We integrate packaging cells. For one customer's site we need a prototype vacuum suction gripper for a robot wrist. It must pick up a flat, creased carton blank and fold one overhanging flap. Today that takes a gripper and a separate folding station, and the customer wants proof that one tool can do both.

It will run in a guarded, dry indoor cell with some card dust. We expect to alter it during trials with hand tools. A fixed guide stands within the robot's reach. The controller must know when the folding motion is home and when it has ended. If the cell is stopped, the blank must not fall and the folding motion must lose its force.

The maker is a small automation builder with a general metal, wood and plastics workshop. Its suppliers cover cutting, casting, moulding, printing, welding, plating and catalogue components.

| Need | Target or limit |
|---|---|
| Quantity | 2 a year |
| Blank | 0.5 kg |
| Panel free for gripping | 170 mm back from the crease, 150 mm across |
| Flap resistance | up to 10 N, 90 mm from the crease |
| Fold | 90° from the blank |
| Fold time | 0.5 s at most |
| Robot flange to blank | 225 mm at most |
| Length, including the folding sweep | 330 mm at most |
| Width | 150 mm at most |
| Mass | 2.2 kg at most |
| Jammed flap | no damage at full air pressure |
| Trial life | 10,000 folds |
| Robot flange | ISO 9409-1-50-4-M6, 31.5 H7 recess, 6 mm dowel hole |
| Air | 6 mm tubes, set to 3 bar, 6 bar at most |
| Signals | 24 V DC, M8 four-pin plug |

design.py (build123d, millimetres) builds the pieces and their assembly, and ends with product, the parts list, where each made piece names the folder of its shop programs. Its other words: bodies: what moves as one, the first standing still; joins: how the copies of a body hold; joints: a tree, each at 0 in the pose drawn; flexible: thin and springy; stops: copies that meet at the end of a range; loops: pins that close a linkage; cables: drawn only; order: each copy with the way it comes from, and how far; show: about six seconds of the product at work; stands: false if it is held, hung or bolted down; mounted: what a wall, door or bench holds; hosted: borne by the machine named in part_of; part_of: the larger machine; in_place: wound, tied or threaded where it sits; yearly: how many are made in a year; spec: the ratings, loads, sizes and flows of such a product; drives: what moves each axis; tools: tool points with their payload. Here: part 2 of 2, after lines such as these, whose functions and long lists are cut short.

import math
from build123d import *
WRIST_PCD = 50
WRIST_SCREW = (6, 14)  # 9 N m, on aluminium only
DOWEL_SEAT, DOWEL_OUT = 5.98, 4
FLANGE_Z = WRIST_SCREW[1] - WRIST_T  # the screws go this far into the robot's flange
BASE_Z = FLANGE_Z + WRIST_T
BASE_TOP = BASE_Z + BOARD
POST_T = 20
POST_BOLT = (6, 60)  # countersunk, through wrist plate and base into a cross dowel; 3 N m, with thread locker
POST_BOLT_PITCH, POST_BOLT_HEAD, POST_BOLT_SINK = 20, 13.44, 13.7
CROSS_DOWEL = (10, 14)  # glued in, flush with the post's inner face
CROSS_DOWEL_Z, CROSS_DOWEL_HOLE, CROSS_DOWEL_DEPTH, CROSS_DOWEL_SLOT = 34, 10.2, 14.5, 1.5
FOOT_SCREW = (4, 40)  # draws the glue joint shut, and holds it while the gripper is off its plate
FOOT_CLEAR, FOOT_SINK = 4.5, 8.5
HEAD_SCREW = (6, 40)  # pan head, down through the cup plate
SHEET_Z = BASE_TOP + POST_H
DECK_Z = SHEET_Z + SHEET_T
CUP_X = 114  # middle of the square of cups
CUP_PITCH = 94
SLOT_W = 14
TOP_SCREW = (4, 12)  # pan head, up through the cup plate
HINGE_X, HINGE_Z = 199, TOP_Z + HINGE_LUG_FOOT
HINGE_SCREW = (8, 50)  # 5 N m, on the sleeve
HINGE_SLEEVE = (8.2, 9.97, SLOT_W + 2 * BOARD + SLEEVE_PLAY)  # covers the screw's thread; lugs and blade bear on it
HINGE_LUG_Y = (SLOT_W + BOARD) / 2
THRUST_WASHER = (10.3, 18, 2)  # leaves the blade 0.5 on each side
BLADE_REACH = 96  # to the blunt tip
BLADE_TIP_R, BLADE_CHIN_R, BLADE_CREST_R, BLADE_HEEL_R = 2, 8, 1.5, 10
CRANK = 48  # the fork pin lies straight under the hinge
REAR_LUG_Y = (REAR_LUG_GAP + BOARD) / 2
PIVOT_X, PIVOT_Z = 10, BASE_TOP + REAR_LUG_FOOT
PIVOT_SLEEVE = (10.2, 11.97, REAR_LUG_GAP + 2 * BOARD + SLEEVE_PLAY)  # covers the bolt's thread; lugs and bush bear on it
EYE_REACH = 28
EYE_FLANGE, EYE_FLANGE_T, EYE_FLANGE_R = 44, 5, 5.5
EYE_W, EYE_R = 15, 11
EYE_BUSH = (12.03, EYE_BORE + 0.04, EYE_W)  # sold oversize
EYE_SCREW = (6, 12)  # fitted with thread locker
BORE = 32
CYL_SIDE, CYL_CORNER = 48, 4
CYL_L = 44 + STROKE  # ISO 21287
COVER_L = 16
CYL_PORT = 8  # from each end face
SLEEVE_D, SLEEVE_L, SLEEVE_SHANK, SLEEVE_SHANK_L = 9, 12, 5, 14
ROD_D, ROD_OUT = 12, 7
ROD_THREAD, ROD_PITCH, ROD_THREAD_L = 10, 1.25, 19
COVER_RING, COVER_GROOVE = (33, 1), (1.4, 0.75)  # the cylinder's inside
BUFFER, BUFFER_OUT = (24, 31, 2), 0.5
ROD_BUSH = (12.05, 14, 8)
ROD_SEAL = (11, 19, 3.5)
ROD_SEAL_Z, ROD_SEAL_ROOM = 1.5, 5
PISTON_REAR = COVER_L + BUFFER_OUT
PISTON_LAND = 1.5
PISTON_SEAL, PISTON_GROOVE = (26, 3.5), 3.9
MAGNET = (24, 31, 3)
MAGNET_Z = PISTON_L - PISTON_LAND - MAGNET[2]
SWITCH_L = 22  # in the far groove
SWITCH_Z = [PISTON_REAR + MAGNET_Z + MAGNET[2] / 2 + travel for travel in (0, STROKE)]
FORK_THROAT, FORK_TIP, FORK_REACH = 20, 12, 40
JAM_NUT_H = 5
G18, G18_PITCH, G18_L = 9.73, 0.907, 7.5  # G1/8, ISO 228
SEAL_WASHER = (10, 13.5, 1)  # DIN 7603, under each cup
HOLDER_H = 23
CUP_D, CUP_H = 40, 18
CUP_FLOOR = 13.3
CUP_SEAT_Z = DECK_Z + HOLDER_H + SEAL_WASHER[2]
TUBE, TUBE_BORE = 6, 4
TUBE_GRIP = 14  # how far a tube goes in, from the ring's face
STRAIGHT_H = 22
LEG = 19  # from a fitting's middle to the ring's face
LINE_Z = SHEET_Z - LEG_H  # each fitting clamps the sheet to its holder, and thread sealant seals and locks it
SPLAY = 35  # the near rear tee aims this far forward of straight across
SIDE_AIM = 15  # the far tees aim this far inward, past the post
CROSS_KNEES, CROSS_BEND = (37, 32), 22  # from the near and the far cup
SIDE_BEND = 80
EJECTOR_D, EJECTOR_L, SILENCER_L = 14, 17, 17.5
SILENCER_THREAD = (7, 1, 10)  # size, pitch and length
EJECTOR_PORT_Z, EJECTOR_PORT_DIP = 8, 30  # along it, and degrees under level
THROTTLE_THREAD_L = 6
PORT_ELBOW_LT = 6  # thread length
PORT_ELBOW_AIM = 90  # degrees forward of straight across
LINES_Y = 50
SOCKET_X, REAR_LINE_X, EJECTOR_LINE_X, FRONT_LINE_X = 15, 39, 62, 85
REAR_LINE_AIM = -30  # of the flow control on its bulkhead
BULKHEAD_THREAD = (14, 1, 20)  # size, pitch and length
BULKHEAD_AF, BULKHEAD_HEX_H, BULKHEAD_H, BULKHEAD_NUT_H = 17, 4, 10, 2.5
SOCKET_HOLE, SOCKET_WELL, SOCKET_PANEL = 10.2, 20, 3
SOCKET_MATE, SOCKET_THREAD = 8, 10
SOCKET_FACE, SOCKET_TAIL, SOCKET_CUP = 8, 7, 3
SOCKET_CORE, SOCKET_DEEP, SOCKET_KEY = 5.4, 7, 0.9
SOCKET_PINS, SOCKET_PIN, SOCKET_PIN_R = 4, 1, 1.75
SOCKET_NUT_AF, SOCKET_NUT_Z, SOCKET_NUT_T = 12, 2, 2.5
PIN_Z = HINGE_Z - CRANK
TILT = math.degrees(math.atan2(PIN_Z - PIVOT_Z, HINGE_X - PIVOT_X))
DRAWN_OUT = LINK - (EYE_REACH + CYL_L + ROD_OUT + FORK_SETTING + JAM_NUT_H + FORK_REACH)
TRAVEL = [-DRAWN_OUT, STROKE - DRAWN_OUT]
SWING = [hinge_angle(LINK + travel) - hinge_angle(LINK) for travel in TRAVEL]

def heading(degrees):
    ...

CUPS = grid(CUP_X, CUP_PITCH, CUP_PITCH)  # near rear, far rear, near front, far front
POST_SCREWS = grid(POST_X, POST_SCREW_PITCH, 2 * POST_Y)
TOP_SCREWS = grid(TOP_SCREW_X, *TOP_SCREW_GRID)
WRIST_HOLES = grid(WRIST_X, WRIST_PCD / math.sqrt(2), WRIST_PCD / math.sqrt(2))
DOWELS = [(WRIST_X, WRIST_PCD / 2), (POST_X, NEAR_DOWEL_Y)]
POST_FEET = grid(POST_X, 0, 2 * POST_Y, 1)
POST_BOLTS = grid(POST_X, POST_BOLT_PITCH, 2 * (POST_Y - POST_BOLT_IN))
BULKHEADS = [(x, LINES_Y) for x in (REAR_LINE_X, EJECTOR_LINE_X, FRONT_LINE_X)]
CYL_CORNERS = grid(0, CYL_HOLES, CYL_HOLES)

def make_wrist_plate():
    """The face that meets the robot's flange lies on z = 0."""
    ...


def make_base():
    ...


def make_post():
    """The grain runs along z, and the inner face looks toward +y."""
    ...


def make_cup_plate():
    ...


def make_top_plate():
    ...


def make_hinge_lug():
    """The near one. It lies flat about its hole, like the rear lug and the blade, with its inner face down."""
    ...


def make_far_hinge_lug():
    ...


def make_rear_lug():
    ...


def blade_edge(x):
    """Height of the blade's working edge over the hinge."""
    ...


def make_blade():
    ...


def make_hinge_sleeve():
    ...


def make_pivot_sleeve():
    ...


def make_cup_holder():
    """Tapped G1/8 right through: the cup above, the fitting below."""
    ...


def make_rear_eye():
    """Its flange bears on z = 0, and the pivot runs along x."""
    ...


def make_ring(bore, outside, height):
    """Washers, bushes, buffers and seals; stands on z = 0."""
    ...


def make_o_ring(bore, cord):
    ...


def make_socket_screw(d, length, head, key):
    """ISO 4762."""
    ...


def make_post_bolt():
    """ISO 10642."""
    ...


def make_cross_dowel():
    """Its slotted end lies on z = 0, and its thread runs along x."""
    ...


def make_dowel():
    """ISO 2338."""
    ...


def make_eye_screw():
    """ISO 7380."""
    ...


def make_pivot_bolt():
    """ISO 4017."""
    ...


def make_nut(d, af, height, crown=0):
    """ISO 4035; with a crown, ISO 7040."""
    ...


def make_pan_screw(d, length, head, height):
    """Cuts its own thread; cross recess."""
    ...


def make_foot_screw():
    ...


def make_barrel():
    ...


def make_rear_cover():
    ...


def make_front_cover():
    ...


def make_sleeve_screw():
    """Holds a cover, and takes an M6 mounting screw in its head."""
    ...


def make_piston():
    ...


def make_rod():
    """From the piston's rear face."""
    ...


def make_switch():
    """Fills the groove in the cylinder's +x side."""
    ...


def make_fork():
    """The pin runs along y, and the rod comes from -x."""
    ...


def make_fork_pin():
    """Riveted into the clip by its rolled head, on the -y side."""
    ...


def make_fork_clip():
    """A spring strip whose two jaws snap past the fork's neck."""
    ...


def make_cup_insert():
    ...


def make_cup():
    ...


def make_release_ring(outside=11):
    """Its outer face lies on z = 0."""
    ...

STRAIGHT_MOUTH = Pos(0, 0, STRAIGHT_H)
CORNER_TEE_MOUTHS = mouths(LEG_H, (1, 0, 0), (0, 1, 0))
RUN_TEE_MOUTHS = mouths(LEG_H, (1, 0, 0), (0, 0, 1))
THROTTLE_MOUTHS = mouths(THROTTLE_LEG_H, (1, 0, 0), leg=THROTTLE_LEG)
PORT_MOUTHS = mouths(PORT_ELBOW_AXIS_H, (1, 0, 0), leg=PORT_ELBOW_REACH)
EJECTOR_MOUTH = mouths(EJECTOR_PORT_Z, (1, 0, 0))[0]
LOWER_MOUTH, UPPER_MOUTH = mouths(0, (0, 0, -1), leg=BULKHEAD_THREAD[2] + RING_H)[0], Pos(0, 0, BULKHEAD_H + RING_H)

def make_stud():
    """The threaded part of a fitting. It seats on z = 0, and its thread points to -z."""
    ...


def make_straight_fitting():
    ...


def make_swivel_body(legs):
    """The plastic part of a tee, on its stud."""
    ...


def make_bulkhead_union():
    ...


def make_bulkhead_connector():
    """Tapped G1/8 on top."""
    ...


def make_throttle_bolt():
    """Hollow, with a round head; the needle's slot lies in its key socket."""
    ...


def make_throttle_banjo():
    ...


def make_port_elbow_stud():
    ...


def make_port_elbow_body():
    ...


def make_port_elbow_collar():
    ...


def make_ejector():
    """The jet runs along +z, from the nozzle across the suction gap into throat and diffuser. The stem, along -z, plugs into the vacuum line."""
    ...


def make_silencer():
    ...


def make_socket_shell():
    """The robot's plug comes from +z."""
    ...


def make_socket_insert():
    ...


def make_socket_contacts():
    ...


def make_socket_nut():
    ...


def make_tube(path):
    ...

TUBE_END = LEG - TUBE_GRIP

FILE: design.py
def make_cross_tube():
    """Lies level, between the rear cups."""
    near, far, out, back = Vector(CUPS[0]), Vector(CUPS[1]), heading(90 - SPLAY), heading(-90 - SIDE_AIM)
    with BuildLine() as path:
        FilletPolyline(near + out * TUBE_END, near + out * CROSS_KNEES[0], far + back * CROSS_KNEES[1], far + back * TUBE_END, radius=CROSS_BEND)
    return make_tube(path.wire())


def make_side_tube():
    """Lies level, between the far cups, and bows inward past the post."""
    rear, front = Vector(CUPS[1]), Vector(CUPS[3])
    knee = (CUP_X, rear.Y - CUP_PITCH / 2 * math.tan(math.radians(SIDE_AIM)))
    with BuildLine() as path:
        FilletPolyline(rear + heading(-SIDE_AIM) * TUBE_END, knee, front + heading(180 + SIDE_AIM) * TUBE_END, radius=SIDE_BEND)
    return make_tube(path.wire())


LOOP_WAY = [(161, -45, 121), (157, -35, 93), (149, -18, 65), (136, -1, 48), (117, 15, 50), (106, 29, 69), (114, 34, 94), (138, 39, 104), (156, 45, 115)]


def loop_path():
    start, end, grip = Vector(*CUPS[2], SHEET_Z - STRAIGHT_H - 3), Vector(*CUPS[3], LINE_Z - LEG - 3), Vector(0, 0, TUBE_GRIP + 3)
    with BuildLine() as path:
        Line(start + grip, start)
        Spline(start, *LOOP_WAY, end, tangents=[(0, 0, -1), (0, 0, 1)], tangent_scalars=[1, 1])
        Line(end, end + grip)
    return path.wire()


def make_loop_tube():
    """Hangs from the near front cup, passes under the cylinder and rises beside it to the far front cup."""
    return make_tube(loop_path())


# ---------------------------------------------------------------- places

ALONG = Vector(math.cos(math.radians(TILT)), 0, math.sin(math.radians(TILT)))
ACROSS = Vector(0, 1, 0)
PIVOT, HINGE, PIN = Vector(PIVOT_X, 0, PIVOT_Z), Vector(HINGE_X, 0, HINGE_Z), Vector(HINGE_X, 0, PIN_Z)
CYLINDER = Location(Plane(PIVOT + ALONG * EYE_REACH, x_dir=ACROSS, z_dir=ALONG))
FRONT_END = CYLINDER * Pos(0, 0, CYL_L) * Rot(0, 180, 0)
ENDS = (CYLINDER, FRONT_END)
PISTON = CYLINDER * Pos(0, 0, PISTON_REAR + DRAWN_OUT)
FORK = Pos(PIN) * Rot(0, -TILT, 0)
PORT_ELBOW, THROTTLE = [CYLINDER * Location(Plane((0, -CYL_SIDE / 2, z), x_dir=(heading(aim).X, 0, heading(aim).Y), z_dir=(0, -1, 0)))
                        for z, aim in ((CYL_PORT, PORT_ELBOW_AIM), (CYL_L - CYL_PORT, 0))]
*CORNER_TEES, STRAIGHT, RUN_TEE = [Location(Plane((*cup, SHEET_Z), x_dir=heading(aim), z_dir=(0, 0, -1)))
                                   for cup, aim in zip(CUPS, (180 - SPLAY, -SIDE_AIM, 0, 180 + SIDE_AIM))]
EJECTOR = Location(Plane((CORNER_TEES[0] * CORNER_TEE_MOUTHS[0]).position, x_dir=heading(90 - SPLAY), z_dir=heading(180 - SPLAY))) * Rot(0, 0, EJECTOR_PORT_DIP)
FLIP, TO_NEAR, TO_FAR = Rot(180, 0, 0), Rot(90, 0, 0), Rot(-90, 0, 0)  # where a piece's z points: down, -y, +y
REAR_LINE, EJECTOR_LINE, FRONT_LINE = LINES = [Pos(x, y, BASE_TOP) for x, y in BULKHEADS]
THROTTLES = [THROTTLE, REAR_LINE * Pos(0, 0, BULKHEAD_H) * Rot(0, 0, REAR_LINE_AIM)]
SOCKET = Pos(SOCKET_X, LINES_Y, BASE_TOP) * FLIP
POSTS = [Pos(x, y, BASE_TOP) * Rot(0, 0, turn) for (x, y), turn in zip(POST_FEET, (0, 180))]
BARRELS = [post * Pos(x, POST_T / 2, CROSS_DOWEL_Z) * TO_FAR * Rot(0, 0, 90) for post in POSTS for x in (-POST_BOLT_PITCH / 2, POST_BOLT_PITCH / 2)]
HINGE_HALF, PIVOT_HALF = HINGE_SLEEVE[2] / 2, PIVOT_SLEEVE[2] / 2
HINGE_WASHER, PIVOT_WASHER = (8.4, 16, 1.6), (10.5, 20, 2)  # ISO 7089

if __name__ == "__main__":
    post, rear_lug, holder = make_post(), make_rear_lug(), make_cup_holder()
    wrist_screw, dowel, post_bolt, cross_dowel = make_socket_screw(*WRIST_SCREW, 10, 5), make_dowel(), make_post_bolt(), make_cross_dowel()
    foot_screw, head_screw, top_screw = make_foot_screw(), make_pan_screw(*HEAD_SCREW, 12, 4.4), make_pan_screw(*TOP_SCREW, 8, 3)
    eye_screw, sleeve_screw = make_eye_screw(), make_sleeve_screw()
    thrust_washer, seal_washer = make_ring(*THRUST_WASHER), make_ring(*SEAL_WASHER)
    o_ring, buffer, switch = make_o_ring(*COVER_RING), make_ring(*BUFFER), make_switch()
    insert, cup, stud, corner_tee, ring = make_cup_insert(), make_cup(), make_stud(), make_swivel_body(CORNER_TEE_MOUTHS), make_release_ring()
    throttle_bolt, banjo, union, bulkhead_nut = make_throttle_bolt(), make_throttle_banjo(), make_bulkhead_union(), make_nut(BULKHEAD_THREAD[0], BULKHEAD_AF, BULKHEAD_NUT_H)
    assembly = Compound(children=[
        Pos(0, 0, FLANGE_Z) * make_wrist_plate(),  # Wrist plate-1
        *[Pos(x, y, BASE_Z) * wrist_screw for x, y in WRIST_HOLES],  # Wrist screw
        *[Pos(x, y, FLANGE_Z - out) * dowel for (x, y), out in zip(DOWELS, (DOWEL_OUT, 0))],  # Dowel pin
        Pos(0, 0, BASE_Z) * make_base(),  # Base-1
        *[place * post for place in POSTS],  # Post
        *[place * cross_dowel for place in BARRELS],  # Cross dowel
        *[Pos(x, y, FLANGE_Z + (POST_BOLT_SINK - POST_BOLT_HEAD) / 2) * FLIP * post_bolt for x, y in POST_BOLTS],  # Post bolt
        *[Pos(x, y, BASE_Z + (FOOT_SINK - 2 * FOOT_SCREW[0]) / 2) * FLIP * foot_screw for x, y in POST_FEET],  # Foot screw
        *[Pos(PIVOT_X, y, PIVOT_Z) * TO_NEAR * rear_lug for y in (-REAR_LUG_Y, REAR_LUG_Y)],  # Rear lug
        Pos(0, 0, SHEET_Z) * make_cup_plate(),  # Cup plate-1
        *[Pos(x, y, DECK_Z) * head_screw for x, y in POST_SCREWS],  # Head screw
        Pos(0, 0, DECK_Z) * make_top_plate(),  # Top plate-1
        *[Pos(x, y, SHEET_Z) * FLIP * top_screw for x, y in TOP_SCREWS],  # Top plate screw
        Pos(HINGE_X, -HINGE_LUG_Y, HINGE_Z) * TO_NEAR * make_hinge_lug(),  # Hinge lug-1
        Pos(HINGE_X, HINGE_LUG_Y, HINGE_Z) * TO_NEAR * make_far_hinge_lug(),  # Far hinge lug-1
        Pos(HINGE_X, -HINGE_HALF, HINGE_Z) * TO_FAR * make_hinge_sleeve(),  # Hinge sleeve-1
        Pos(HINGE) * TO_NEAR * make_blade(),  # Blade-1
        Pos(HINGE_X, -HINGE_HALF, HINGE_Z) * TO_NEAR * make_socket_screw(*HINGE_SCREW, 13, 6),  # Hinge screw-1
        *[Pos(HINGE_X, y, HINGE_Z) * TO_FAR * thrust_washer for y in (-SLOT_W / 2, SLOT_W / 2 - THRUST_WASHER[2])],  # Thrust washer
        Pos(HINGE_X, HINGE_HALF, HINGE_Z) * TO_FAR * make_ring(*HINGE_WASHER),  # Hinge washer-1
        Pos(HINGE_X, HINGE_HALF + HINGE_WASHER[2], HINGE_Z) * TO_FAR * make_nut(8, 13, 6.8, 2.4),  # Hinge nut-1
        Pos(PIVOT_X, -PIVOT_HALF, PIVOT_Z) * TO_FAR * make_pivot_sleeve(),  # Pivot sleeve-1
        Pos(PIVOT_X, -PIVOT_HALF, PIVOT_Z) * TO_NEAR * make_pivot_bolt(),  # Pivot bolt-1
        Pos(PIVOT_X, PIVOT_HALF, PIVOT_Z) * TO_FAR * make_ring(*PIVOT_WASHER),  # Pivot washer-1
        Pos(PIVOT_X, PIVOT_HALF + PIVOT_WASHER[2], PIVOT_Z) * TO_FAR * make_nut(10, 16, 8.4, 3),  # Pivot nut-1
        CYLINDER * make_rear_eye(),  # Rear eye-1
        Pos(PIVOT_X, -EYE_W / 2, PIVOT_Z) * TO_FAR * make_ring(*EYE_BUSH),  # Eye bush-1
        *[CYLINDER * Pos(x, y, -EYE_FLANGE_T) * FLIP * eye_screw for x, y in CYL_CORNERS],  # Eye screw
        CYLINDER * make_rear_cover(),  # Rear cover-1
        CYLINDER * Pos(0, 0, COVER_L) * make_barrel(),  # Barrel-1
        FRONT_END * make_front_cover(),  # Front cover-1
        *[end * Pos(x, y) * sleeve_screw for end in ENDS for x, y in CYL_CORNERS],  # Sleeve screw
        *[end * Pos(0, 0, COVER_L - COVER_GROOVE[1] / 2) * o_ring for end in ENDS],  # Cover O-ring
        *[end * Pos(0, 0, PISTON_REAR - BUFFER[2]) * buffer for end in ENDS],  # Buffer
        FRONT_END * Pos(0, 0, COVER_L - ROD_BUSH[2]) * make_ring(*ROD_BUSH),  # Rod bush-1
        FRONT_END * Pos(0, 0, ROD_SEAL_Z) * make_ring(*ROD_SEAL),  # Rod seal-1
        *[CYLINDER * Pos(0, 0, z) * switch for z in SWITCH_Z],  # Reed switch
        PISTON * make_piston(),  # Piston-1
        PISTON * Pos(0, 0, PISTON_LAND + PISTON_GROOVE / 2) * make_o_ring(*PISTON_SEAL),  # Piston seal-1
        PISTON * Pos(0, 0, MAGNET_Z) * make_ring(*MAGNET),  # Piston magnet-1
        PISTON * make_rod(),  # Piston rod-1
        FORK * Pos(-FORK_REACH - JAM_NUT_H, 0, 0) * Rot(0, 90, 0) * make_nut(ROD_THREAD, 16, JAM_NUT_H),  # Jam nut-1
        FORK * make_fork(),  # Fork-1
        FORK * make_fork_pin(),  # Fork pin-1
        FORK * make_fork_clip(),  # Fork clip-1
        *[place * throttle_bolt for place in THROTTLES],  # Flow control bolt
        *[place * banjo for place in THROTTLES],  # Flow control banjo
        *[place * THROTTLE_MOUTHS[0] * ring for place in THROTTLES],  # Flow control ring
        PORT_ELBOW * make_port_elbow_stud(),  # Port elbow stud-1
        PORT_ELBOW * make_port_elbow_body(),  # Port elbow body-1
        PORT_ELBOW * make_port_elbow_collar(),  # Port elbow ring-1
        *[Pos(x, y, DECK_Z) * holder for x, y in CUPS],  # Cup holder
        *[Pos(x, y, DECK_Z + HOLDER_H) * seal_washer for x, y in CUPS],  # Sealing washer
        *[Pos(x, y, CUP_SEAT_Z) * insert for x, y in CUPS],  # Cup insert
        *[Pos(x, y, CUP_SEAT_Z) * cup for x, y in CUPS],  # Cup
        STRAIGHT * make_straight_fitting(),  # Straight fitting-1
        STRAIGHT * STRAIGHT_MOUTH * make_release_ring(13.5),  # Straight fitting ring-1
        *[place * stud for place in CORNER_TEES],  # Corner tee stud
        *[place * corner_tee for place in CORNER_TEES],  # Corner tee body
        *[place * mouth * ring for place in CORNER_TEES for mouth in CORNER_TEE_MOUTHS],  # Corner tee ring
        RUN_TEE * stud,  # Run tee stud-1
        RUN_TEE * make_swivel_body(RUN_TEE_MOUTHS),  # Run tee body-1
        *[RUN_TEE * mouth * ring for mouth in RUN_TEE_MOUTHS],  # Run tee ring
        Pos(0, 0, LINE_Z) * make_cross_tube(),  # Cross tube-1
        Pos(0, 0, LINE_Z) * make_side_tube(),  # Side tube-1
        Pos(0, 0, 0) * make_loop_tube(),  # Loop tube-1
        EJECTOR * make_ejector(),  # Ejector body-1
        EJECTOR * Pos(0, 0, EJECTOR_L) * make_silencer(),  # Ejector silencer-1
        EJECTOR * EJECTOR_MOUTH * ring,  # Ejector ring-1
        REAR_LINE * make_bulkhead_connector(),  # Bulkhead connector-1
        REAR_LINE * LOWER_MOUTH * ring,  # Bulkhead connector ring-1
        *[place * union for place in LINES[1:]],  # Bulkhead union
        *[place * mouth * ring for place in LINES[1:] for mouth in (LOWER_MOUTH, UPPER_MOUTH)],  # Bulkhead union ring
        *[Pos(x, y, BASE_Z) * FLIP * bulkhead_nut for x, y in BULKHEADS],  # Bulkhead nut
        SOCKET * make_socket_shell(),  # Socket shell-1
        SOCKET * make_socket_insert(),  # Socket insert-1
        SOCKET * make_socket_contacts(),  # Socket contacts-1
        SOCKET * Pos(0, 0, SOCKET_PANEL - SOCKET_NUT_Z) * make_socket_nut(),  # Socket nut-1
    ])


# ---------------------------------------------------------------- product


def copies(name, count, first=1):
    return [f"{name}-{first + k}" for k in range(count)]


def thread(male, d, pitch, start, end):
    return {"male": male, "d": d, "pitch": pitch, "from": list(start), "to": list(end)}


def unit(name, **parts):
    """The pieces of one bought unit, each as (material, finish, grams) and any further words."""
    return {part.replace("_", " "): {"bought": name, "material": p[0], "finish": p[1], "grams": p[2], **(p[3] if len(p) > 3 else {})} for part, p in parts.items()}


def hose(length):
    return {"bought": f"polyurethane tube 6 x 4, red, {length} long", "material": "TPU", "finish": "#b3140f plastic", "flexible": True, "tube": TUBE}


def port(body, place, way=1):
    """Where a line leaves a fitting (way 1) or enters it (way -1)."""
    return [body, list(place.position), list(Plane(place).z_dir * way)]


MDF = {"material": "MDF", "finish": "#96633f MDF"}
PLYWOOD = {"material": "birch plywood", "finish": "#c8a878 birch plywood"}  # face grain along x
G18_STUD, THROTTLE_STUD, PORT_STUD = [{"threads": [thread(True, G18, G18_PITCH, (0, 0, 0), (0, 0, -length))]} for length in (G18_L, THROTTLE_THREAD_L, PORT_ELBOW_LT)]
G18_PORT = {"threads": [thread(False, G18, G18_PITCH, (0, -CYL_SIDE / 2, CYL_PORT), (0, G18_L - CYL_SIDE / 2, CYL_PORT))]}
STUD, BLUE_RING = ("brass", "nickel", 8, G18_STUD), ("pom", "#24488c plastic", 0.3)
ROD_SHOULDER = CYL_L + ROD_OUT - PISTON_REAR
BULKHEAD_MALE = thread(True, *BULKHEAD_THREAD[:2], (0, 0, 0), (0, 0, -BULKHEAD_THREAD[2]))
CYLINDER_UNIT = "compact air cylinder ISO 21287, 32 x 75, outside thread M10 x 1.25, 1 to 10 bar, two reed switches 24 V"
CYLINDER_FIXED = ["Rear cover-1", "Barrel-1", "Front cover-1", *copies("Sleeve screw", 8), *copies("Cover O-ring", 2), *copies("Buffer", 2), "Rod bush-1", "Rod seal-1", *copies("Reed switch", 2)]
CYLINDER_MOVING = ["Piston-1", "Piston seal-1", "Piston magnet-1", "Piston rod-1"]
FLOW_CONTROLS = [[f"Flow control {part}-{k}" for part in ("bolt", "banjo", "ring")] for k in (1, 2)]
PORT_FITTINGS = [["Port elbow stud-1", "Port elbow body-1", "Port elbow ring-1"], FLOW_CONTROLS[0]]
CORNER_TEE_PARTS = [[f"Corner tee stud-{k}", f"Corner tee body-{k}", *copies("Corner tee ring", 2, 2 * k - 1)] for k in (1, 2)]
HINGE_LUGS = ["Hinge lug-1", "Far hinge lug-1"]
FROM_ABOVE, FROM_BELOW, FROM_NEAR, FROM_FAR = [0, 0, 1], [0, 0, -1], [0, -1, 0], [0, 1, 0]
LIP_Z = CUP_SEAT_Z + CUP_H
TIP = [HINGE_X + BLADE_REACH - BLADE_TIP_R, 0, HINGE_Z + blade_edge(BLADE_REACH - BLADE_TIP_R)]
PUSH, FULL_PUSH = [round(math.pi / 4 * BORE**2 * bar / 10) for bar in (3, 6)]  # N as the supply is set, and on full shop air
FLAP_FORCE = 20
BLOCKED_FORCE = round(FULL_PUSH * CRANK / (TIP[0] - HINGE_X))  # N at the tip, the most that a blocked blade gives at 6 bar
EXHAUST = list((EJECTOR * Pos(0, 0, EJECTOR_L + SILENCER_L - 3)).position)

product = {
    "name": "Prototype suction gripper with folding blade",
    "yearly": 2,
    "part_of": "industrial robot",
    "stands": False,  # it hangs on the robot's wrist, inside a guarded cell: the blade and its slot pinch
    "mounted": ["Wrist plate-1"],
    "pieces": {
        "Wrist plate": {"folder": "wrist_plate", "material": "aluminium 6061-T6", "finish": "aluminium"},
        "Base": {"folder": "base", **PLYWOOD},
        "Post": {"folder": "post", "material": "pine", "finish": "#b08f68 pine"},
        "Rear lug": {"folder": "rear_lug", **MDF},
        "Cup plate": {"folder": "cup_plate", "material": "aluminium 6061-T6", "finish": "aluminium"},
        "Top plate": {"folder": "top_plate", **PLYWOOD},
        "Hinge lug": {"folder": "hinge_lug", **MDF},
        "Far hinge lug": {"folder": "far_hinge_lug", **MDF},
        "Blade": {"folder": "blade", **MDF},
        "Hinge sleeve": {"folder": "hinge_sleeve", "material": "free-cutting steel 11SMnPb30", "finish": "steel"},
        "Pivot sleeve": {"folder": "pivot_sleeve", "material": "free-cutting steel 11SMnPb30", "finish": "steel"},
        "Rear eye": {"folder": "rear_eye", "material": "aluminium 6061-T6", "finish": "aluminium"},
        "Cup holder": {"folder": "cup_holder", "material": "brass C360", "finish": "nickel", "threads": [thread(False, G18, G18_PITCH, (0, 0, 0), (0, 0, HOLDER_H))]},
        "Wrist screw": {"bought": "ISO4762 M6x14", "hosted": True},
        "Dowel pin": {"bought": "ISO2338 6x16"},
        "Post bolt": {"bought": "ISO10642 M6x60"},
        "Cross dowel": {"bought": "cross dowel barrel nut M6, 10 x 14, slotted, steel", "material": "mild steel S235", "finish": "zinc steel", "grams": 6.9,
                        "threads": [thread(False, POST_BOLT[0], 1, *[(side * CROSS_DOWEL[0] / 2, 0, -CROSS_DOWEL[1] / 2) for side in (-1, 1)])]},
        "Foot screw": {"bought": "WOOD 4x40"},
        "Head screw": {"bought": "pan head wood screw 6 x 40, cross recess, zinc-plated", "material": "steel", "finish": "zinc steel", "grams": 8,
                       "threads": [thread(True, HEAD_SCREW[0], -2.6, (0, 0, 0), (0, 0, -HEAD_SCREW[1]))]},
        "Top plate screw": {"bought": "pan head wood screw 4 x 12, cross recess, zinc-plated", "material": "steel", "finish": "zinc steel", "grams": 1.6,
                            "threads": [thread(True, TOP_SCREW[0], -1.8, (0, 0, 0), (0, 0, -TOP_SCREW[1]))]},
        "Hinge screw": {"bought": "ISO4762 M8x50", "finish": "stainless steel"},
        "Hinge washer": {"bought": "ISO7089 M8"},
        "Hinge nut": {"bought": "ISO7040 M8"},
        "Thrust washer": {"bought": "plastic thrust washer for a 10 shaft, 10.3 x 18 x 2", "material": "PA6", "finish": "dark grey plastic", "grams": 0.4},
        "Pivot bolt": {"bought": "ISO4017 M10x55"},
        "Pivot washer": {"bought": "ISO7089 M10"},
        "Pivot nut": {"bought": "ISO7040 M10"},
        "Eye bush": {"bought": "wrapped composite bush 12 x 14 x 15", "material": "mild steel strip with sintered bronze and PTFE lining", "finish": "tin-plated steel", "grams": 4.6},
        "Eye screw": {"bought": "ISO7380 M6x12", "finish": "zinc steel"},
        **unit(CYLINDER_UNIT,
               Rear_cover=("aluminium", "#b4b2b0 anodised aluminium", 76, G18_PORT), Front_cover=("aluminium", "#b4b2b0 anodised aluminium", 70, G18_PORT),
               Barrel=("aluminium", "#aaaaa8 anodised aluminium", 205, {"threads": [thread(False, SLEEVE_SHANK, 0.8, (x, y, z), (x, y, z + SLEEVE_SHANK_L))
                                                                       for x, y in CYL_CORNERS for z in (0, CYL_L - 2 * COVER_L - SLEEVE_SHANK_L)]}),
               Buffer=("TPU", "black rubber", 0.5), Rod_bush=("bronze", "bronze", 2.7),
               Rod_seal=("TPU", "#1f8fb0 rubber", 1), Reed_switch=("PA6", "black plastic", 2),
               Sleeve_screw=("steel", "zinc steel", 4.5, {"threads": [thread(False, EYE_SCREW[0], 1, (0, 0, 0), (0, 0, SLEEVE_L - 2)),
                                                                      thread(True, SLEEVE_SHANK, 0.8, (0, 0, SLEEVE_L), (0, 0, SLEEVE_L + SLEEVE_SHANK_L))]}),
               Piston=("aluminium", "aluminium", 16), Piston_seal=("rubber NBR", "#1c7a55 rubber", 1), Piston_magnet=("bonded ferrite", "black plastic", 3),
               Piston_rod=("stainless steel", "stainless steel", 105, {"threads": [thread(True, ROD_THREAD, ROD_PITCH, (0, 0, ROD_SHOULDER), (0, 0, ROD_SHOULDER + ROD_THREAD_L))]})),
        "Cover O-ring": {"bought": CYLINDER_UNIT, "material": "rubber NBR", "finish": "black rubber", "grams": 0.2},
        "Jam nut": {"bought": "ISO4035 M10x1.25"},
        "Fork": {"bought": "fork head DIN 71752 G 10 x 20, M10 x 1.25, zinc-plated", "material": "steel", "finish": "zinc steel", "grams": 73,
                 "threads": [thread(False, ROD_THREAD, ROD_PITCH, (-FORK_REACH, 0, 0), (-FORK_THROAT, 0, 0))]},
        **unit("folding spring pin 10 x 20 for DIN 71752 fork", Fork_pin=("steel", "zinc steel", 14), Fork_clip=("spring steel", "zinc steel", 5, {"flexible": True})),
        **unit("two-way flow control G1/8, banjo, 6 mm tube, throttles supply and exhaust, 10 bar",
               Flow_control_bolt=("brass", "nickel", 14, THROTTLE_STUD), Flow_control_banjo=("pbt", "black plastic", 4), Flow_control_ring=BLUE_RING),
        **unit("push-in elbow G1/8, 6 mm tube, swivelling, 10 bar",
               Port_elbow_stud=("brass", "nickel", 8.9, PORT_STUD), Port_elbow_body=("pbt", "black plastic", 3.9), Port_elbow_ring=BLUE_RING),
        "Sealing washer": {"bought": "flat sealing ring DIN 7603 10 x 13.5 x 1, nylon", "material": "PA6", "finish": "grey plastic", "grams": 0.1},
        **unit("flat ribbed suction cup 40 mm, nitrile, on a round G1/8 insert, 42 N",
               Cup_insert=("brass", "nickel", 15, G18_STUD), Cup=("nitrile rubber", "black rubber", 4.5, {"flexible": True})),
        **unit("straight push-in fitting, long G1/8 thread, 6 mm tube, blue ring, 10 bar", Straight_fitting=("brass", "nickel", 14, G18_STUD), Straight_fitting_ring=BLUE_RING),
        **unit("push-in delta tee G1/8, two 6 mm tubes at 90 degrees, 10 bar", Corner_tee_stud=STUD, Corner_tee_body=("pbt", "black plastic", 4), Corner_tee_ring=BLUE_RING),
        **unit("push-in run tee G1/8, 6 mm tube, 10 bar", Run_tee_stud=STUD, Run_tee_body=("pbt", "black plastic", 4), Run_tee_ring=BLUE_RING),
        "Cross tube": hose(96), "Side tube": hose(86), "Loop tube": hose(296),
        **unit("plug-in vacuum ejector with silencer, nozzle 0.7, 6 mm stem, 6 mm air port, 2 to 6 bar",
               Ejector_body=("pom", "black plastic", 5, {"threads": [thread(True, *SILENCER_THREAD[:2], (0, 0, EJECTOR_L), (0, 0, EJECTOR_L + SILENCER_THREAD[2]))]}),
               Ejector_silencer=("pom", "#2a2a2c plastic", 3, {"threads": [thread(False, *SILENCER_THREAD[:2], (0, 0, 0), (0, 0, SILENCER_THREAD[2] + 1))]}),
               Ejector_ring=BLUE_RING),
        **unit("push-in bulkhead union M14 x 1, 6 mm tube, 10 bar", Bulkhead_union=("brass", "nickel", 30, {"threads": [BULKHEAD_MALE]}), Bulkhead_union_ring=BLUE_RING),
        **unit("push-in bulkhead connector M14 x 1, 6 mm tube to G1/8 inside, 10 bar", Bulkhead_connector_ring=BLUE_RING,
               Bulkhead_connector=("brass", "nickel", 36, {"threads": [BULKHEAD_MALE, thread(False, G18, G18_PITCH, (0, 0, BULKHEAD_H), (0, 0, BULKHEAD_H - G18_L))]})),
        "Bulkhead nut": {"bought": "thin panel nut M14x1, hexagon 17, 2.5 thick, brass", "material": "brass", "finish": "nickel", "grams": 2.3,
                         "threads": [thread(False, *BULKHEAD_THREAD[:2], (0, 0, 0), (0, 0, BULKHEAD_NUT_H))]},
        **unit("circular connector M8 A, 4 pins, panel, rear mount, 30 V, 3 A",
               Socket_shell=("brass", "nickel", 4.5, {"threads": [thread(True, SOCKET_THREAD, 0.75, (0, 0, 0), (0, 0, SOCKET_FACE)),
                                                                  thread(False, SOCKET_MATE, 1, (0, 0, SOCKET_FACE - SOCKET_DEEP), (0, 0, SOCKET_FACE))]}),
               Socket_insert=("pa66", "black plastic", 0.7), Socket_contacts=("brass", "gold", 0.6),
               Socket_nut=("brass", "nickel", 1, {"threads": [thread(False, SOCKET_THREAD, 0.75, (0, 0, SOCKET_NUT_Z), (0, 0, SOCKET_NUT_Z + SOCKET_NUT_T))]})),
    },
    "bodies": {
        "frame": ["Wrist plate-1", "Base-1"],
        "cylinder": [*CYLINDER_FIXED, "Rear eye-1", "Eye bush-1", *copies("Eye screw", 4), *PORT_FITTINGS[0], *PORT_FITTINGS[1]],
        "rod": [*CYLINDER_MOVING, "Jam nut-1", "Fork-1", "Fork pin-1", "Fork clip-1"],
        "blade": ["Blade-1"],
    },
    "joins": [
        *[[copy, "Base-1", "glue"] for copy in (*copies("Rear lug", 2), *copies("Post", 2))],
        *[[copy, "Top plate-1", "glue"] for copy in HINGE_LUGS],
        *[[copy, f"Post-{k // 2 + 1}", "glue"] for k, copy in enumerate(copies("Cross dowel", 4))],
        *[[copy, "Wrist plate-1", "press"] for copy in copies("Dowel pin", 2)],
        ["Socket insert-1", "Socket shell-1", "glue"],  # it comes potted
        ["Eye bush-1", "Rear eye-1", "press"],
        ["Fork clip-1", "Fork-1", "snap"],
        *[[tube, fitting, "press"] for tube, fitting in (
            ("Ejector body-1", "Corner tee body-1"), ("Cross tube-1", "Corner tee body-1"), ("Cross tube-1", "Corner tee body-2"), ("Side tube-1", "Corner tee body-2"),
            ("Side tube-1", "Run tee body-1"), ("Loop tube-1", "Run tee body-1"), ("Loop tube-1", "Straight fitting-1"))],
    ],

    "joints": [
        {"name": "rear pivot", "type": "hinge", "on": "frame", "moves": "cylinder", "at": list(PIVOT), "axis": [0, -1, 0], "range": [-1.2, 5.5]},
        {"name": "piston", "type": "slide", "on": "cylinder", "moves": "rod", "at": list(FRONT_END.position), "axis": list(ALONG), "range": TRAVEL},
        {"name": "blade hinge", "type": "hinge", "on": "frame", "moves": "blade", "at": list(HINGE), "axis": [0, -1, 0], "range": SWING},
    ],
    "loops": [{"between": ["rod", "blade"], "at": list(PIN), "axis": [0, -1, 0]}],
    "stops": [{"joint": "piston", "at": end, "between": ["Piston-1", buffer]} for end, buffer in zip(TRAVEL, copies("Buffer", 2))],
    "drives": [{"joint": "piston", "by": ["Barrel-1", "Piston rod-1"], "rated": PUSH, "peak": FULL_PUSH, "speed": 200}],
    "tools": [{"on": "Cup-1", "at": [CUP_X, 0, LIP_Z], "payload_kg": 0.5}, {"on": "Blade-1", "at": TIP, "payload_kg": FLAP_FORCE / 10}],
    # The valves stand in the robot's cabinet, and their lines end at the connectors under the base.
    # Air: set to 3 bar, 6 bar at most, 40 l/min for the cylinder and 25 for the ejector, by three 6 mm tubes.
    #   A 5/2 valve with spring return, behind a soft-start and dump valve, keeps one side of the piston filled: at rest the front one, which draws the rod in.
    #   Each cylinder line has a flow control that throttles both ways, so a stroke that begins with both sides vented is slow too.
    #   A normally open 3/2 valve, ahead of the dump valve, feeds the ejector; the ejector draws on all four cups through the red tubes.
    # 24 V DC, 10 mA, from the robot's tool inputs to the M8 socket: two reed switches of 5 mA, each by its two-core cable on two of the four pins.
    # The cell's stop button cuts the valves' 24 V: the dump valve vents the cylinder, and the open 3/2 valve keeps the vacuum.
    "cables": [
        {"d": TUBE, "finish": "black plastic", "through": [
            port("frame", THROTTLES[1] * THROTTLE_MOUTHS[0]), ["frame", [92, 35, 45], [1, -0.4, 0.1]], ["cylinder", [101, 12, 51], [-0.5, -1, 0.25]],
            port("cylinder", PORT_ELBOW * PORT_MOUTHS[0], -1)]},
        {"d": TUBE, "finish": "black plastic", "through": [
            port("frame", FRONT_LINE * UPPER_MOUTH), ["frame", [100, 38, 66], [1, -0.3, 0.35]], ["cylinder", [141, 40, 82.5], [1, -0.5, 0.5]],
            port("cylinder", THROTTLE * THROTTLE_MOUTHS[0], -1)]},
        {"d": TUBE, "finish": "black plastic", "through": [
            port("frame", EJECTOR_LINE * UPPER_MOUTH), ["frame", [62, 46, 98], [0, -0.35, 1]], ["frame", [62, 12, 132], [-0.05, -1, 0.4]], port("frame", EJECTOR * EJECTOR_MOUTH, -1)]},
        *[{"d": 2.6, "finish": "dark grey rubber", "through": [
            port("cylinder", CYLINDER * Pos(CYL_SIDE / 2 - 2, 0, z - SWITCH_L / 2) * Rot(0, 150, 0)), *way,
            ["frame", [SOCKET_X + side * SOCKET_PIN_R, LINES_Y, BASE_TOP + SOCKET_TAIL + SOCKET_CUP], FROM_BELOW]]}
          for z, side, way in zip(SWITCH_Z, (-1, 1), ([["frame", [22, 42, 66], [-0.7, 0.5, -0.55]]],
                                                      [["cylinder", [90, 26.5, 97], list(-ALONG)], ["frame", [32, 47, 75], [-0.8, 0.35, -0.5]]]))],
    ],
    "order": [
        {"put": ["Wrist plate-1"]},
        {"put": copies("Dowel pin", 2), "from": FROM_ABOVE, "travel": 20},
        {"put": copies("Wrist screw", 4), "from": FROM_ABOVE, "travel": 20},  # into the robot's flange, with nothing in the driver's way
        {"group": "gripper", "steps": [
            {"put": ["Base-1"]},
            {"put": copies("Rear lug", 2), "from": FROM_ABOVE, "travel": 30},  # each pair of lugs is glued with its sleeve through both holes
            *[step for k, way in ((1, FROM_FAR), (2, FROM_NEAR)) for step in (
                {"group": f"post {k}", "steps": [{"put": [f"Post-{k}"]}, {"put": copies("Cross dowel", 2, 2 * k - 1), "from": way, "travel": 20}]},
                {"put": [f"@post {k}"], "from": FROM_ABOVE, "travel": 30})],
            {"put": copies("Foot screw", 2), "from": FROM_BELOW, "travel": 45},
            {"put": ["Bulkhead connector-1", "Bulkhead connector ring-1"], "from": FROM_ABOVE, "travel": 30},
            *[{"put": [f"Bulkhead union-{k}", *copies("Bulkhead union ring", 2, 2 * k - 1)], "from": FROM_ABOVE, "travel": 30} for k in (1, 2)],
            {"put": copies("Bulkhead nut", 3), "from": FROM_BELOW, "travel": 20},
            {"put": FLOW_CONTROLS[1], "from": FROM_ABOVE, "travel": 20},
            {"put": ["Socket shell-1", "Socket insert-1", "Socket contacts-1"], "from": FROM_ABOVE, "travel": 20},
            {"put": ["Socket nut-1"], "from": FROM_BELOW, "travel": 20},
            {"group": "eye", "steps": [{"put": ["Rear eye-1"]}, {"put": ["Eye bush-1"], "from": FROM_FAR, "travel": 35}]},
            {"group": "drive", "steps": [
                {"put": [*CYLINDER_FIXED, *CYLINDER_MOVING]},
                {"put": ["@eye"], "from": list(-ALONG), "travel": 20},
                {"put": copies("Eye screw", 4), "from": list(-ALONG), "travel": 40},
                *[{"put": parts, "from": list(ALONG.cross(-ACROSS)), "travel": 20} for parts in PORT_FITTINGS],
                {"put": ["Jam nut-1"], "from": list(ALONG), "travel": 25},
                {"put": ["Fork-1"], "from": list(ALONG), "travel": 25}]},
            {"put": ["@drive"], "from": FROM_ABOVE, "travel": 150},
            {"put": ["Pivot sleeve-1"], "from": FROM_NEAR, "travel": 45},
            {"put": ["Pivot bolt-1"], "from": FROM_NEAR, "travel": 60},
            {"put": ["Pivot washer-1"], "from": FROM_FAR, "travel": 20},
            {"put": ["Pivot nut-1"], "from": FROM_FAR, "travel": 20},
            {"group": "vacuum line", "steps": [  # the tees are pushed straight onto the tubes while they are still loose
                {"put": ["Cross tube-1"]},
                {"put": CORNER_TEE_PARTS[0], "from": list(-heading(90 - SPLAY)), "travel": 20},
                {"put": CORNER_TEE_PARTS[1], "from": list(heading(90 - SIDE_AIM)), "travel": 20},
                {"put": ["Side tube-1"], "from": list(heading(-SIDE_AIM)), "travel": 20},
                {"put": ["Run tee stud-1", "Run tee body-1", *copies("Run tee ring", 2)], "from": list(heading(SIDE_AIM)), "travel": 20},
                {"put": ["Ejector body-1", "Ejector silencer-1", "Ejector ring-1"], "from": list(heading(180 - SPLAY)), "travel": 30}]},
            {"group": "deck", "steps": [
                {"put": ["Top plate-1"]},
                {"put": HINGE_LUGS, "from": FROM_ABOVE, "travel": 20},
                {"put": ["Cup plate-1"], "from": FROM_BELOW, "travel": 20},
                {"put": copies("Top plate screw", 6), "from": FROM_BELOW, "travel": 20},
                {"put": ["@vacuum line"], "from": FROM_BELOW, "travel": 20},
                {"put": ["Straight fitting-1", "Straight fitting ring-1"], "from": FROM_BELOW, "travel": 20},
                {"put": copies("Cup holder", 4), "from": FROM_ABOVE, "travel": 20}]},  # the holders are the fittings' nuts
            {"put": ["@deck"], "from": FROM_ABOVE, "travel": 60},
            {"put": copies("Head screw", 4), "from": FROM_ABOVE, "travel": 50},
            {"put": ["Blade-1"], "from": [1, 0, 0], "travel": 40},
            {"put": copies("Thrust washer", 2), "from": FROM_ABOVE, "travel": 25},
            {"put": ["Hinge sleeve-1"], "from": FROM_NEAR, "travel": 45},
            {"put": ["Hinge screw-1"], "from": FROM_NEAR, "travel": 55},
            {"put": ["Hinge washer-1"], "from": FROM_FAR, "travel": 20},
            {"put": ["Hinge nut-1"], "from": FROM_FAR, "travel": 20},
            # the rod is turned in the fork until, drawn right out by hand, its nut is 1.5 from the blade's hub; then the nut is locked with the rod in
            {"put": ["Fork pin-1", "Fork clip-1"], "from": FROM_NEAR, "travel": 25},
            {"put": copies("Sealing washer", 4), "from": FROM_ABOVE, "travel": 20},
            *[{"put": [f"Cup insert-{k}", f"Cup-{k}"], "from": FROM_ABOVE, "travel": 20} for k in range(1, 5)],
            {"put": ["Loop tube-1"], "in_place": "threaded"}]},
        {"put": ["@gripper"], "from": FROM_ABOVE, "travel": 30},
        {"put": copies("Post bolt", 4), "from": FROM_BELOW, "travel": 65},  # 55 from the flange's axis, so a driver passes the wrist
    ],
    "show": [
        {"move": {"piston": TRAVEL[0]}, "seconds": 0.5},
        {"move": {"piston": TRAVEL[1]}, "seconds": 1.6},
        {"move": {"piston": TRAVEL[0]}, "seconds": 1.3},
        {"move": {"piston": TRAVEL[1]}, "seconds": 1.4},
        {"move": {"piston": 0}, "seconds": 1.2},
    ],
    "spec": {
        "grams": 1750,
        "size": [296, 135, LIP_Z],
        "volts": 24,
        "watts": 0.25,
        "mates": [["Wrist plate-1", f"PCD {WRIST_PCD}"], ["Cup holder-1", "G1/8"]],
        "work": [{"drive": "piston", "by": "fluid", "out": "blade hinge", "travel": 105, "newtons": FLAP_FORCE * (TIP[0] - HINGE_X), "rated": PUSH}],
        "loads": [{"on": "Blade-1", "newtons": BLOCKED_FORCE, "way": [0, 0, -1], "at": TIP}, *[{"on": holder, "newtons": 42, "way": [0, 0, 1]} for holder in copies("Cup holder", 4)]],
        "flows": [*[{"of": "air", "bar": 0.6, "in": [x, y, CUP_SEAT_Z + CUP_FLOOR - 2], "out": EXHAUST, "bore": 1} for x, y in CUPS],
                  {"of": "air", "bar": 6, "in": list((EJECTOR * EJECTOR_MOUTH * Pos(0, 0, -TUBE_GRIP + 2)).position), "out": EXHAUST, "bore": 0.6}],
    },
}
